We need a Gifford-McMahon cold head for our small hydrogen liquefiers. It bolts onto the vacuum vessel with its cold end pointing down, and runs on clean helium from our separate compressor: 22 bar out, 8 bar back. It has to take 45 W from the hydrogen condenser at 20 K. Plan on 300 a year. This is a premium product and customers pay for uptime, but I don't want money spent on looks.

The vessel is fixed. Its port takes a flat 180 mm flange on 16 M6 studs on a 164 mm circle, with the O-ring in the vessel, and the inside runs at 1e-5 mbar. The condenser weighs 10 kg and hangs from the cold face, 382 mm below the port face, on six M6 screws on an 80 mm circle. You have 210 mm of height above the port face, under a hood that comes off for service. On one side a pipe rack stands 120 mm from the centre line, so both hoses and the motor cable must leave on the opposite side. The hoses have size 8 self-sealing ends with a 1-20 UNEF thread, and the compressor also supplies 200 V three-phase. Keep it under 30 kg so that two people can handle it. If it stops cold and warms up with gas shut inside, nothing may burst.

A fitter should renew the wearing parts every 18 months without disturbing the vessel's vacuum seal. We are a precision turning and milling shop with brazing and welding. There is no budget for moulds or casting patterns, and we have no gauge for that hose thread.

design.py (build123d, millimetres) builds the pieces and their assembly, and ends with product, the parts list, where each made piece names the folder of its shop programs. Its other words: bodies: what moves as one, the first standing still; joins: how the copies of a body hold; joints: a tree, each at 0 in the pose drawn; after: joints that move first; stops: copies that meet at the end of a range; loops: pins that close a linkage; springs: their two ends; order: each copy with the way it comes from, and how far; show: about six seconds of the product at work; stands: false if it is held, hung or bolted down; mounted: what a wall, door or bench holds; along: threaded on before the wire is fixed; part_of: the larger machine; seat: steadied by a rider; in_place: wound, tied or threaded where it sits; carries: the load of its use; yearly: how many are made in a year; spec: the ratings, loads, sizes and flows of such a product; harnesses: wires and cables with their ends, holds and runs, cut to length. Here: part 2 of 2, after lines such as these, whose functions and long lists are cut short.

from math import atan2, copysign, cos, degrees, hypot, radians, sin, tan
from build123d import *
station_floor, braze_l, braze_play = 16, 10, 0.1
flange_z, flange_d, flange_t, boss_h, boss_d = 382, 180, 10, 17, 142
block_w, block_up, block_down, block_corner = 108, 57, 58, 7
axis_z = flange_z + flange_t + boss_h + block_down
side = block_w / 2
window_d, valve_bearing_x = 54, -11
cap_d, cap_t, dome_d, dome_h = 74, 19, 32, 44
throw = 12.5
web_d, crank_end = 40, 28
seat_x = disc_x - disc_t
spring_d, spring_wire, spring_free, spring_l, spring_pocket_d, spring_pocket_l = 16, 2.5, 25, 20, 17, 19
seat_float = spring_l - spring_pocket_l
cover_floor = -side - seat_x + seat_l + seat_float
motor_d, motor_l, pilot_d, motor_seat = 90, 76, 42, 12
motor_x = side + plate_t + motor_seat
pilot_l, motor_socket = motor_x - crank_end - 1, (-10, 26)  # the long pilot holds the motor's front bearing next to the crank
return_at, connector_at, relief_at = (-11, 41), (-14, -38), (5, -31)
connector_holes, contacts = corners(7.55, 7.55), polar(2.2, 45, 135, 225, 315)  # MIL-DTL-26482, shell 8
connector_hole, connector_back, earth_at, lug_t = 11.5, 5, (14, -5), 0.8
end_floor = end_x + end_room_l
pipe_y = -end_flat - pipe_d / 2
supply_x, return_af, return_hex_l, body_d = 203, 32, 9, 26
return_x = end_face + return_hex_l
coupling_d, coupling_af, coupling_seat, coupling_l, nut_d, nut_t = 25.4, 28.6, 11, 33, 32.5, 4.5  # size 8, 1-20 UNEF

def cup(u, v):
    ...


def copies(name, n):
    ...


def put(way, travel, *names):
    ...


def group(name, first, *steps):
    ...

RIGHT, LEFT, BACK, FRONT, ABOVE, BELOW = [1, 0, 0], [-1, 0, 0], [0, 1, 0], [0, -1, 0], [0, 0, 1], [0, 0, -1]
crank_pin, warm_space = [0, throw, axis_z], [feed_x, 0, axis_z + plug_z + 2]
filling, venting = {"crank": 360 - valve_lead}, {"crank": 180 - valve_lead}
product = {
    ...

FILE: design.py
    "joints": [
        {"name": "crank", "type": "hinge", "on": "frame", "moves": "crank", "at": [crank_end, 0, axis_z], "axis": RIGHT},
        {"name": "roller", "type": "hinge", "on": "crank", "moves": "roller", "at": crank_pin, "axis": RIGHT},
        {"name": "valve", "type": "hinge", "on": "frame", "moves": "valve", "at": [valve_bearing_x, 0, axis_z], "axis": RIGHT},
        {"name": "stroke", "type": "slide", "on": "frame", "moves": "displacer", "at": [0, 0, axis_z], "axis": ABOVE, "range": [-throw, throw]},  # set by the crank
        {"name": "seat", "type": "slide", "on": "frame", "moves": "seat", "at": [seat_x, 0, axis_z], "axis": LEFT, "range": [0, seat_float]},
    ],
    "stops": [{"joint": "seat", "at": 0, "between": ["Valve seat-1", "Valve disc-1"]},
              {"joint": "seat", "at": seat_float, "between": ["Valve seat-1", "Valve cover-1"]}],
    "loops": [
        {"between": ["displacer", "roller"], "type": "slot", "at": crank_pin, "axis": RIGHT, "along": BACK},
        {"between": ["valve", "crank"], "at": [valve_bearing_x, throw, axis_z], "axis": RIGHT},  # the pin's tip has play in the disc, which lags a degree
    ],
    "springs": [{"copy": "Valve spring-1", "from": ["frame", [-side - cover_floor, 0, axis_z]], "to": ["seat", [spring_l - side - cover_floor, 0, axis_z]]}],
    "harnesses": [{  # the switch and the 1 A fuses are in the compressor, which feeds the connector
        "name": "Motor leads", "after": "Connector-1",  # soldered, washed and sleeved on the bench, then led through the end plate
        "ends": {"motor": {"on": "Motor-1", "by": "Micro-Fit 2x2", "at": [motor_x + motor_l, motor_socket[0], axis_z + motor_socket[1]],
                           "out": RIGHT, "row": BACK, "fitted_in_place": True, "after": "Motor housing-1"},
                 "socket": {"on": "Connector-1", "by": "solder", "at": cup(0, 0), "out": LEFT,
                            "pins": {str(i + 1): cup(*p) for i, p in enumerate(contacts)}},
                 "earth": {"on": "Earth screw-1", "by": "ring M4", "at": [end_floor, earth_at[0], axis_z + earth_at[1]],
                           "out": FRONT, "row": LEFT, "after": "Earth screw-1"}},
        "holds": {"fork": {"at": [end_floor - 11, connector_at[0], axis_z - 20], "along": ABOVE}},
        "runs": [{"via": ["socket", 29, "fork"], "cover": "shrink"}, ["fork", 90, "motor"], ["fork", 30, "earth"]],
        "wires": [*[[net, f"socket.{i + 1}", f"motor.{i + 1}", f"AWG22 PTFE {colour} 600 V", 0.4]
                    for i, (net, colour) in enumerate([("U", "brown"), ("V", "black"), ("W", "grey")])],
                  *[["PE", a, b, "AWG22 PTFE green-yellow 600 V"] for a, b in [("socket.4", "earth.1"), ("earth.1", "motor.4")]]],
    }],
    "order": [
        group("finger", "Cylinder-1", put(BELOW, 90, "Heat station-1"), put(ABOVE, 20, "Flange-1")),
        {"put": ["@finger"]},
        group("pipe", "Supply pipe-1", put(BACK, 30, "Pipe flange-1"), put(RIGHT, 20, "Supply adapter-1")),
        group("warm cap", "Warm cap-1", put(ABOVE, 30, "Expander O-ring-1"), put(ABOVE, 30, "Seal ring-1")),  # stretched on warm, then sized
        group("displacer", "Displacer tube-1",
              put(BELOW, 70, "Cold cap-1"), put(FRONT, 30, "Cold pin-1"), put(BACK, 30, "Cold pin-2"),
              put(ABOVE, 250, "Porous disc-1"), put(ABOVE, 250, "Felt pad-1"), {"put": ["Shot bed-1"], "in_place": "poured"},
              *[put(ABOVE, 250, n) for n in ("Felt pad-2", "Porous disc-2", "Screen pack-1", "Porous disc-3")],
              put(ABOVE, 30, "@warm cap"), put(FRONT, 30, "Warm pin-1"), put(BACK, 30, "Warm pin-2"),
              put(ABOVE, 60, "Wear ring-2"), put(BELOW, 170, "Wear ring-1")),
        group("cap", "Top cap-1", put(BELOW, 40, "Guide bush-2"), put(BELOW, 20, "Cap O-ring-1")),
        group("crank", "Crank-1", put(LEFT, 25, "Roller inner ring-1", "Roller outer ring-1"), put(BACK, 20, "Roller clip-1")),
        {"group": "keyed motor", "steps": [{"put": ["Motor-1", "Motor shaft-1"]}, put(FRONT, 50, "Key-1")]},
        group("motor", "Motor plate-1",
              put(RIGHT, 80, "@keyed motor"), put(LEFT, 80, *copies("Motor screw", 4)), put(LEFT, 30, "@crank"), put(ABOVE, 20, "Set screw-1"),
              put(LEFT, 70, "Plate O-ring-1"), put(RIGHT, 100, "Housing O-ring-1")),
        group("wired connector", "Connector-1"),
        group("end", "End plate-1",
              put(LEFT, 20, "Housing O-ring-2"), put(RIGHT, 20, "Return O-ring-1", "Port O-ring-3", "Relief O-ring-1"),
              put(RIGHT, 20, "Relief valve-1"), put(RIGHT, 20, "Return adapter-1"), put(RIGHT, 20, "@wired connector"),
              put(RIGHT, 30, *copies("Connector screw", 4)), put(LEFT, 30, "Earth washer-1"), put(LEFT, 40, "Earth screw-1")),
        group("disc", "Valve disc-1", put(RIGHT, 30, "Valve bearing inner ring-1", "Valve bearing outer ring-1")),
        group("seat", "Valve seat-1", put(RIGHT, 20, "Seat O-ring-1"), put(LEFT, 20, "Stem O-ring-1")),
        group("cover", "Valve cover-1",
              put(RIGHT, 60, "Valve spring-1"), put(RIGHT, 60, "@seat"), put(ABOVE, 30, "Seat pin-1"),
              put(RIGHT, 40, "Cover face O-ring-1", "Cover O-ring-1"), put(LEFT, 20, "Relief O-ring-2"), put(LEFT, 20, "Cylinder relief valve-1")),
        group("drive", "Drive block-1",
              *[put(BELOW, 40, n) for n in ("Guide bush-1", "Rod O-ring-1", "Rod seal-1", "Seal retainer-1", "Block O-ring-1")],
              put(BELOW, 20, *copies("Retainer screw", 3)), put(RIGHT, 70, "Yoke guide-1"),
              put(RIGHT, 70, "Yoke-1"), put(BELOW, 70, "Lower rod-1"), put(ABOVE, 50, "Upper rod-1"), put(RIGHT, 70, *copies("Yoke pin", 2)),
              put(ABOVE, 50, "@cap"), put(ABOVE, 30, *copies("Cap washer", 4)), put(ABOVE, 60, *copies("Cap screw", 4)),
              put(RIGHT, 80, "@motor"), put(RIGHT, 120, *copies("Plate screw", 4)),
              put(RIGHT, 110, "Motor housing-1"), put(RIGHT, 30, "@end"),
              put(RIGHT, 30, *copies("Tie washer", 8)), put(RIGHT, 160, *copies("Tie bolt", 8)),
              put(LEFT, 60, "@disc"), put(LEFT, 40, "@cover"),
              put(LEFT, 20, *copies("Cover washer", 4), "Port O-ring-1"), put(LEFT, 40, *copies("Cover screw", 4)),
              put(LEFT, 20, "Inlet block-1"), put(LEFT, 30, *copies("Inlet screw", 4)),
              put(FRONT, 30, "Port O-ring-2"), put(FRONT, 50, "@pipe"), put(FRONT, 20, "Pipe saddle-1"),
              put(FRONT, 50, *copies("Pipe screw", 2), *copies("Saddle screw", 2)),
              put(RIGHT, 20, *copies("Coupling O-ring", 2)), put(RIGHT, 30, *copies("Helium coupling", 2)),
              put(RIGHT, 40, "Coupling bracket-1"), put(RIGHT, 40, *copies("Jam nut", 2)),
              put(BELOW, 40, "@displacer"), put(FRONT, 90, "Rod pin-1")),
        put(ABOVE, 390, "@drive"), put(ABOVE, 20, *copies("Head washer", 4)), put(ABOVE, 150, *copies("Head bolt", 4)),
    ],
    "show": [{"move": {"crank": 2160}, "seconds": 6, "steady": True}],
    "stands": False,
    "mounted": ["Flange-1"],
    "part_of": "hydrogen liquefier",
    "carries": [{"on": ["Heat station-1"], "newtons": 100}],
    "spec": {
        "size": [None, flange_d, axis_z + block_up + dome_h], "grams": 25000, "volts": 200, "watts": 80, "rpm": 60, "bar": 22, "mbar": 1e-5,  # watts: the motor's
        "vacuum": ["Flange-1", "Cylinder-1", "Heat station-1"], "meets": ["helium"], "range_c": [-259, 40],  # vacuum outside, helium inside
        # helium wets every piece inside as well
        "wetted": ["Supply pipe-1", "Valve seat-1", "Valve disc-1", "Drive block-1", "Motor housing-1", "Cylinder-1", "Heat station-1"],
        "mates": [["Flange-1", "PCD 164"], ["Heat station-1", "PCD 80"], ["Helium coupling-1", "1-20 UNEF"], ["Helium coupling-2", "1-20 UNEF"]],
        # the peak of gas, seals, weight and valve friction (at 0.3) together, as a force at the crank's radius
        "work": [{"drive": "crank", "by": "motor", "out": "stroke", "travel": 2 * throw, "newtons": 350, "rated": 6000}],
        "loads": [{"in": "Cylinder-1", "bar": 27}, {"in": "Supply pipe-1", "bar": 22}, {"in": "Motor housing-1", "bar": 19}, {"joint": "crank", "newton_metres": 6}],
        "flows": [
            {"of": "helium", "bar": 22, "in": [supply_x + coupling_l - 2, pipe_y, axis_z], "out": warm_space, "open": filling, "shut": venting, "bore": 6},
            {"of": "helium", "bar": 22, "in": warm_space, "out": [0, 0, station_floor + throw / 2], "open": {"crank": 0}},
            {"of": "helium", "bar": 8, "in": warm_space, "out": [return_x + coupling_l - 2, return_at[0], axis_z + return_at[1]], "open": venting, "shut": filling},
        ],
    },
}
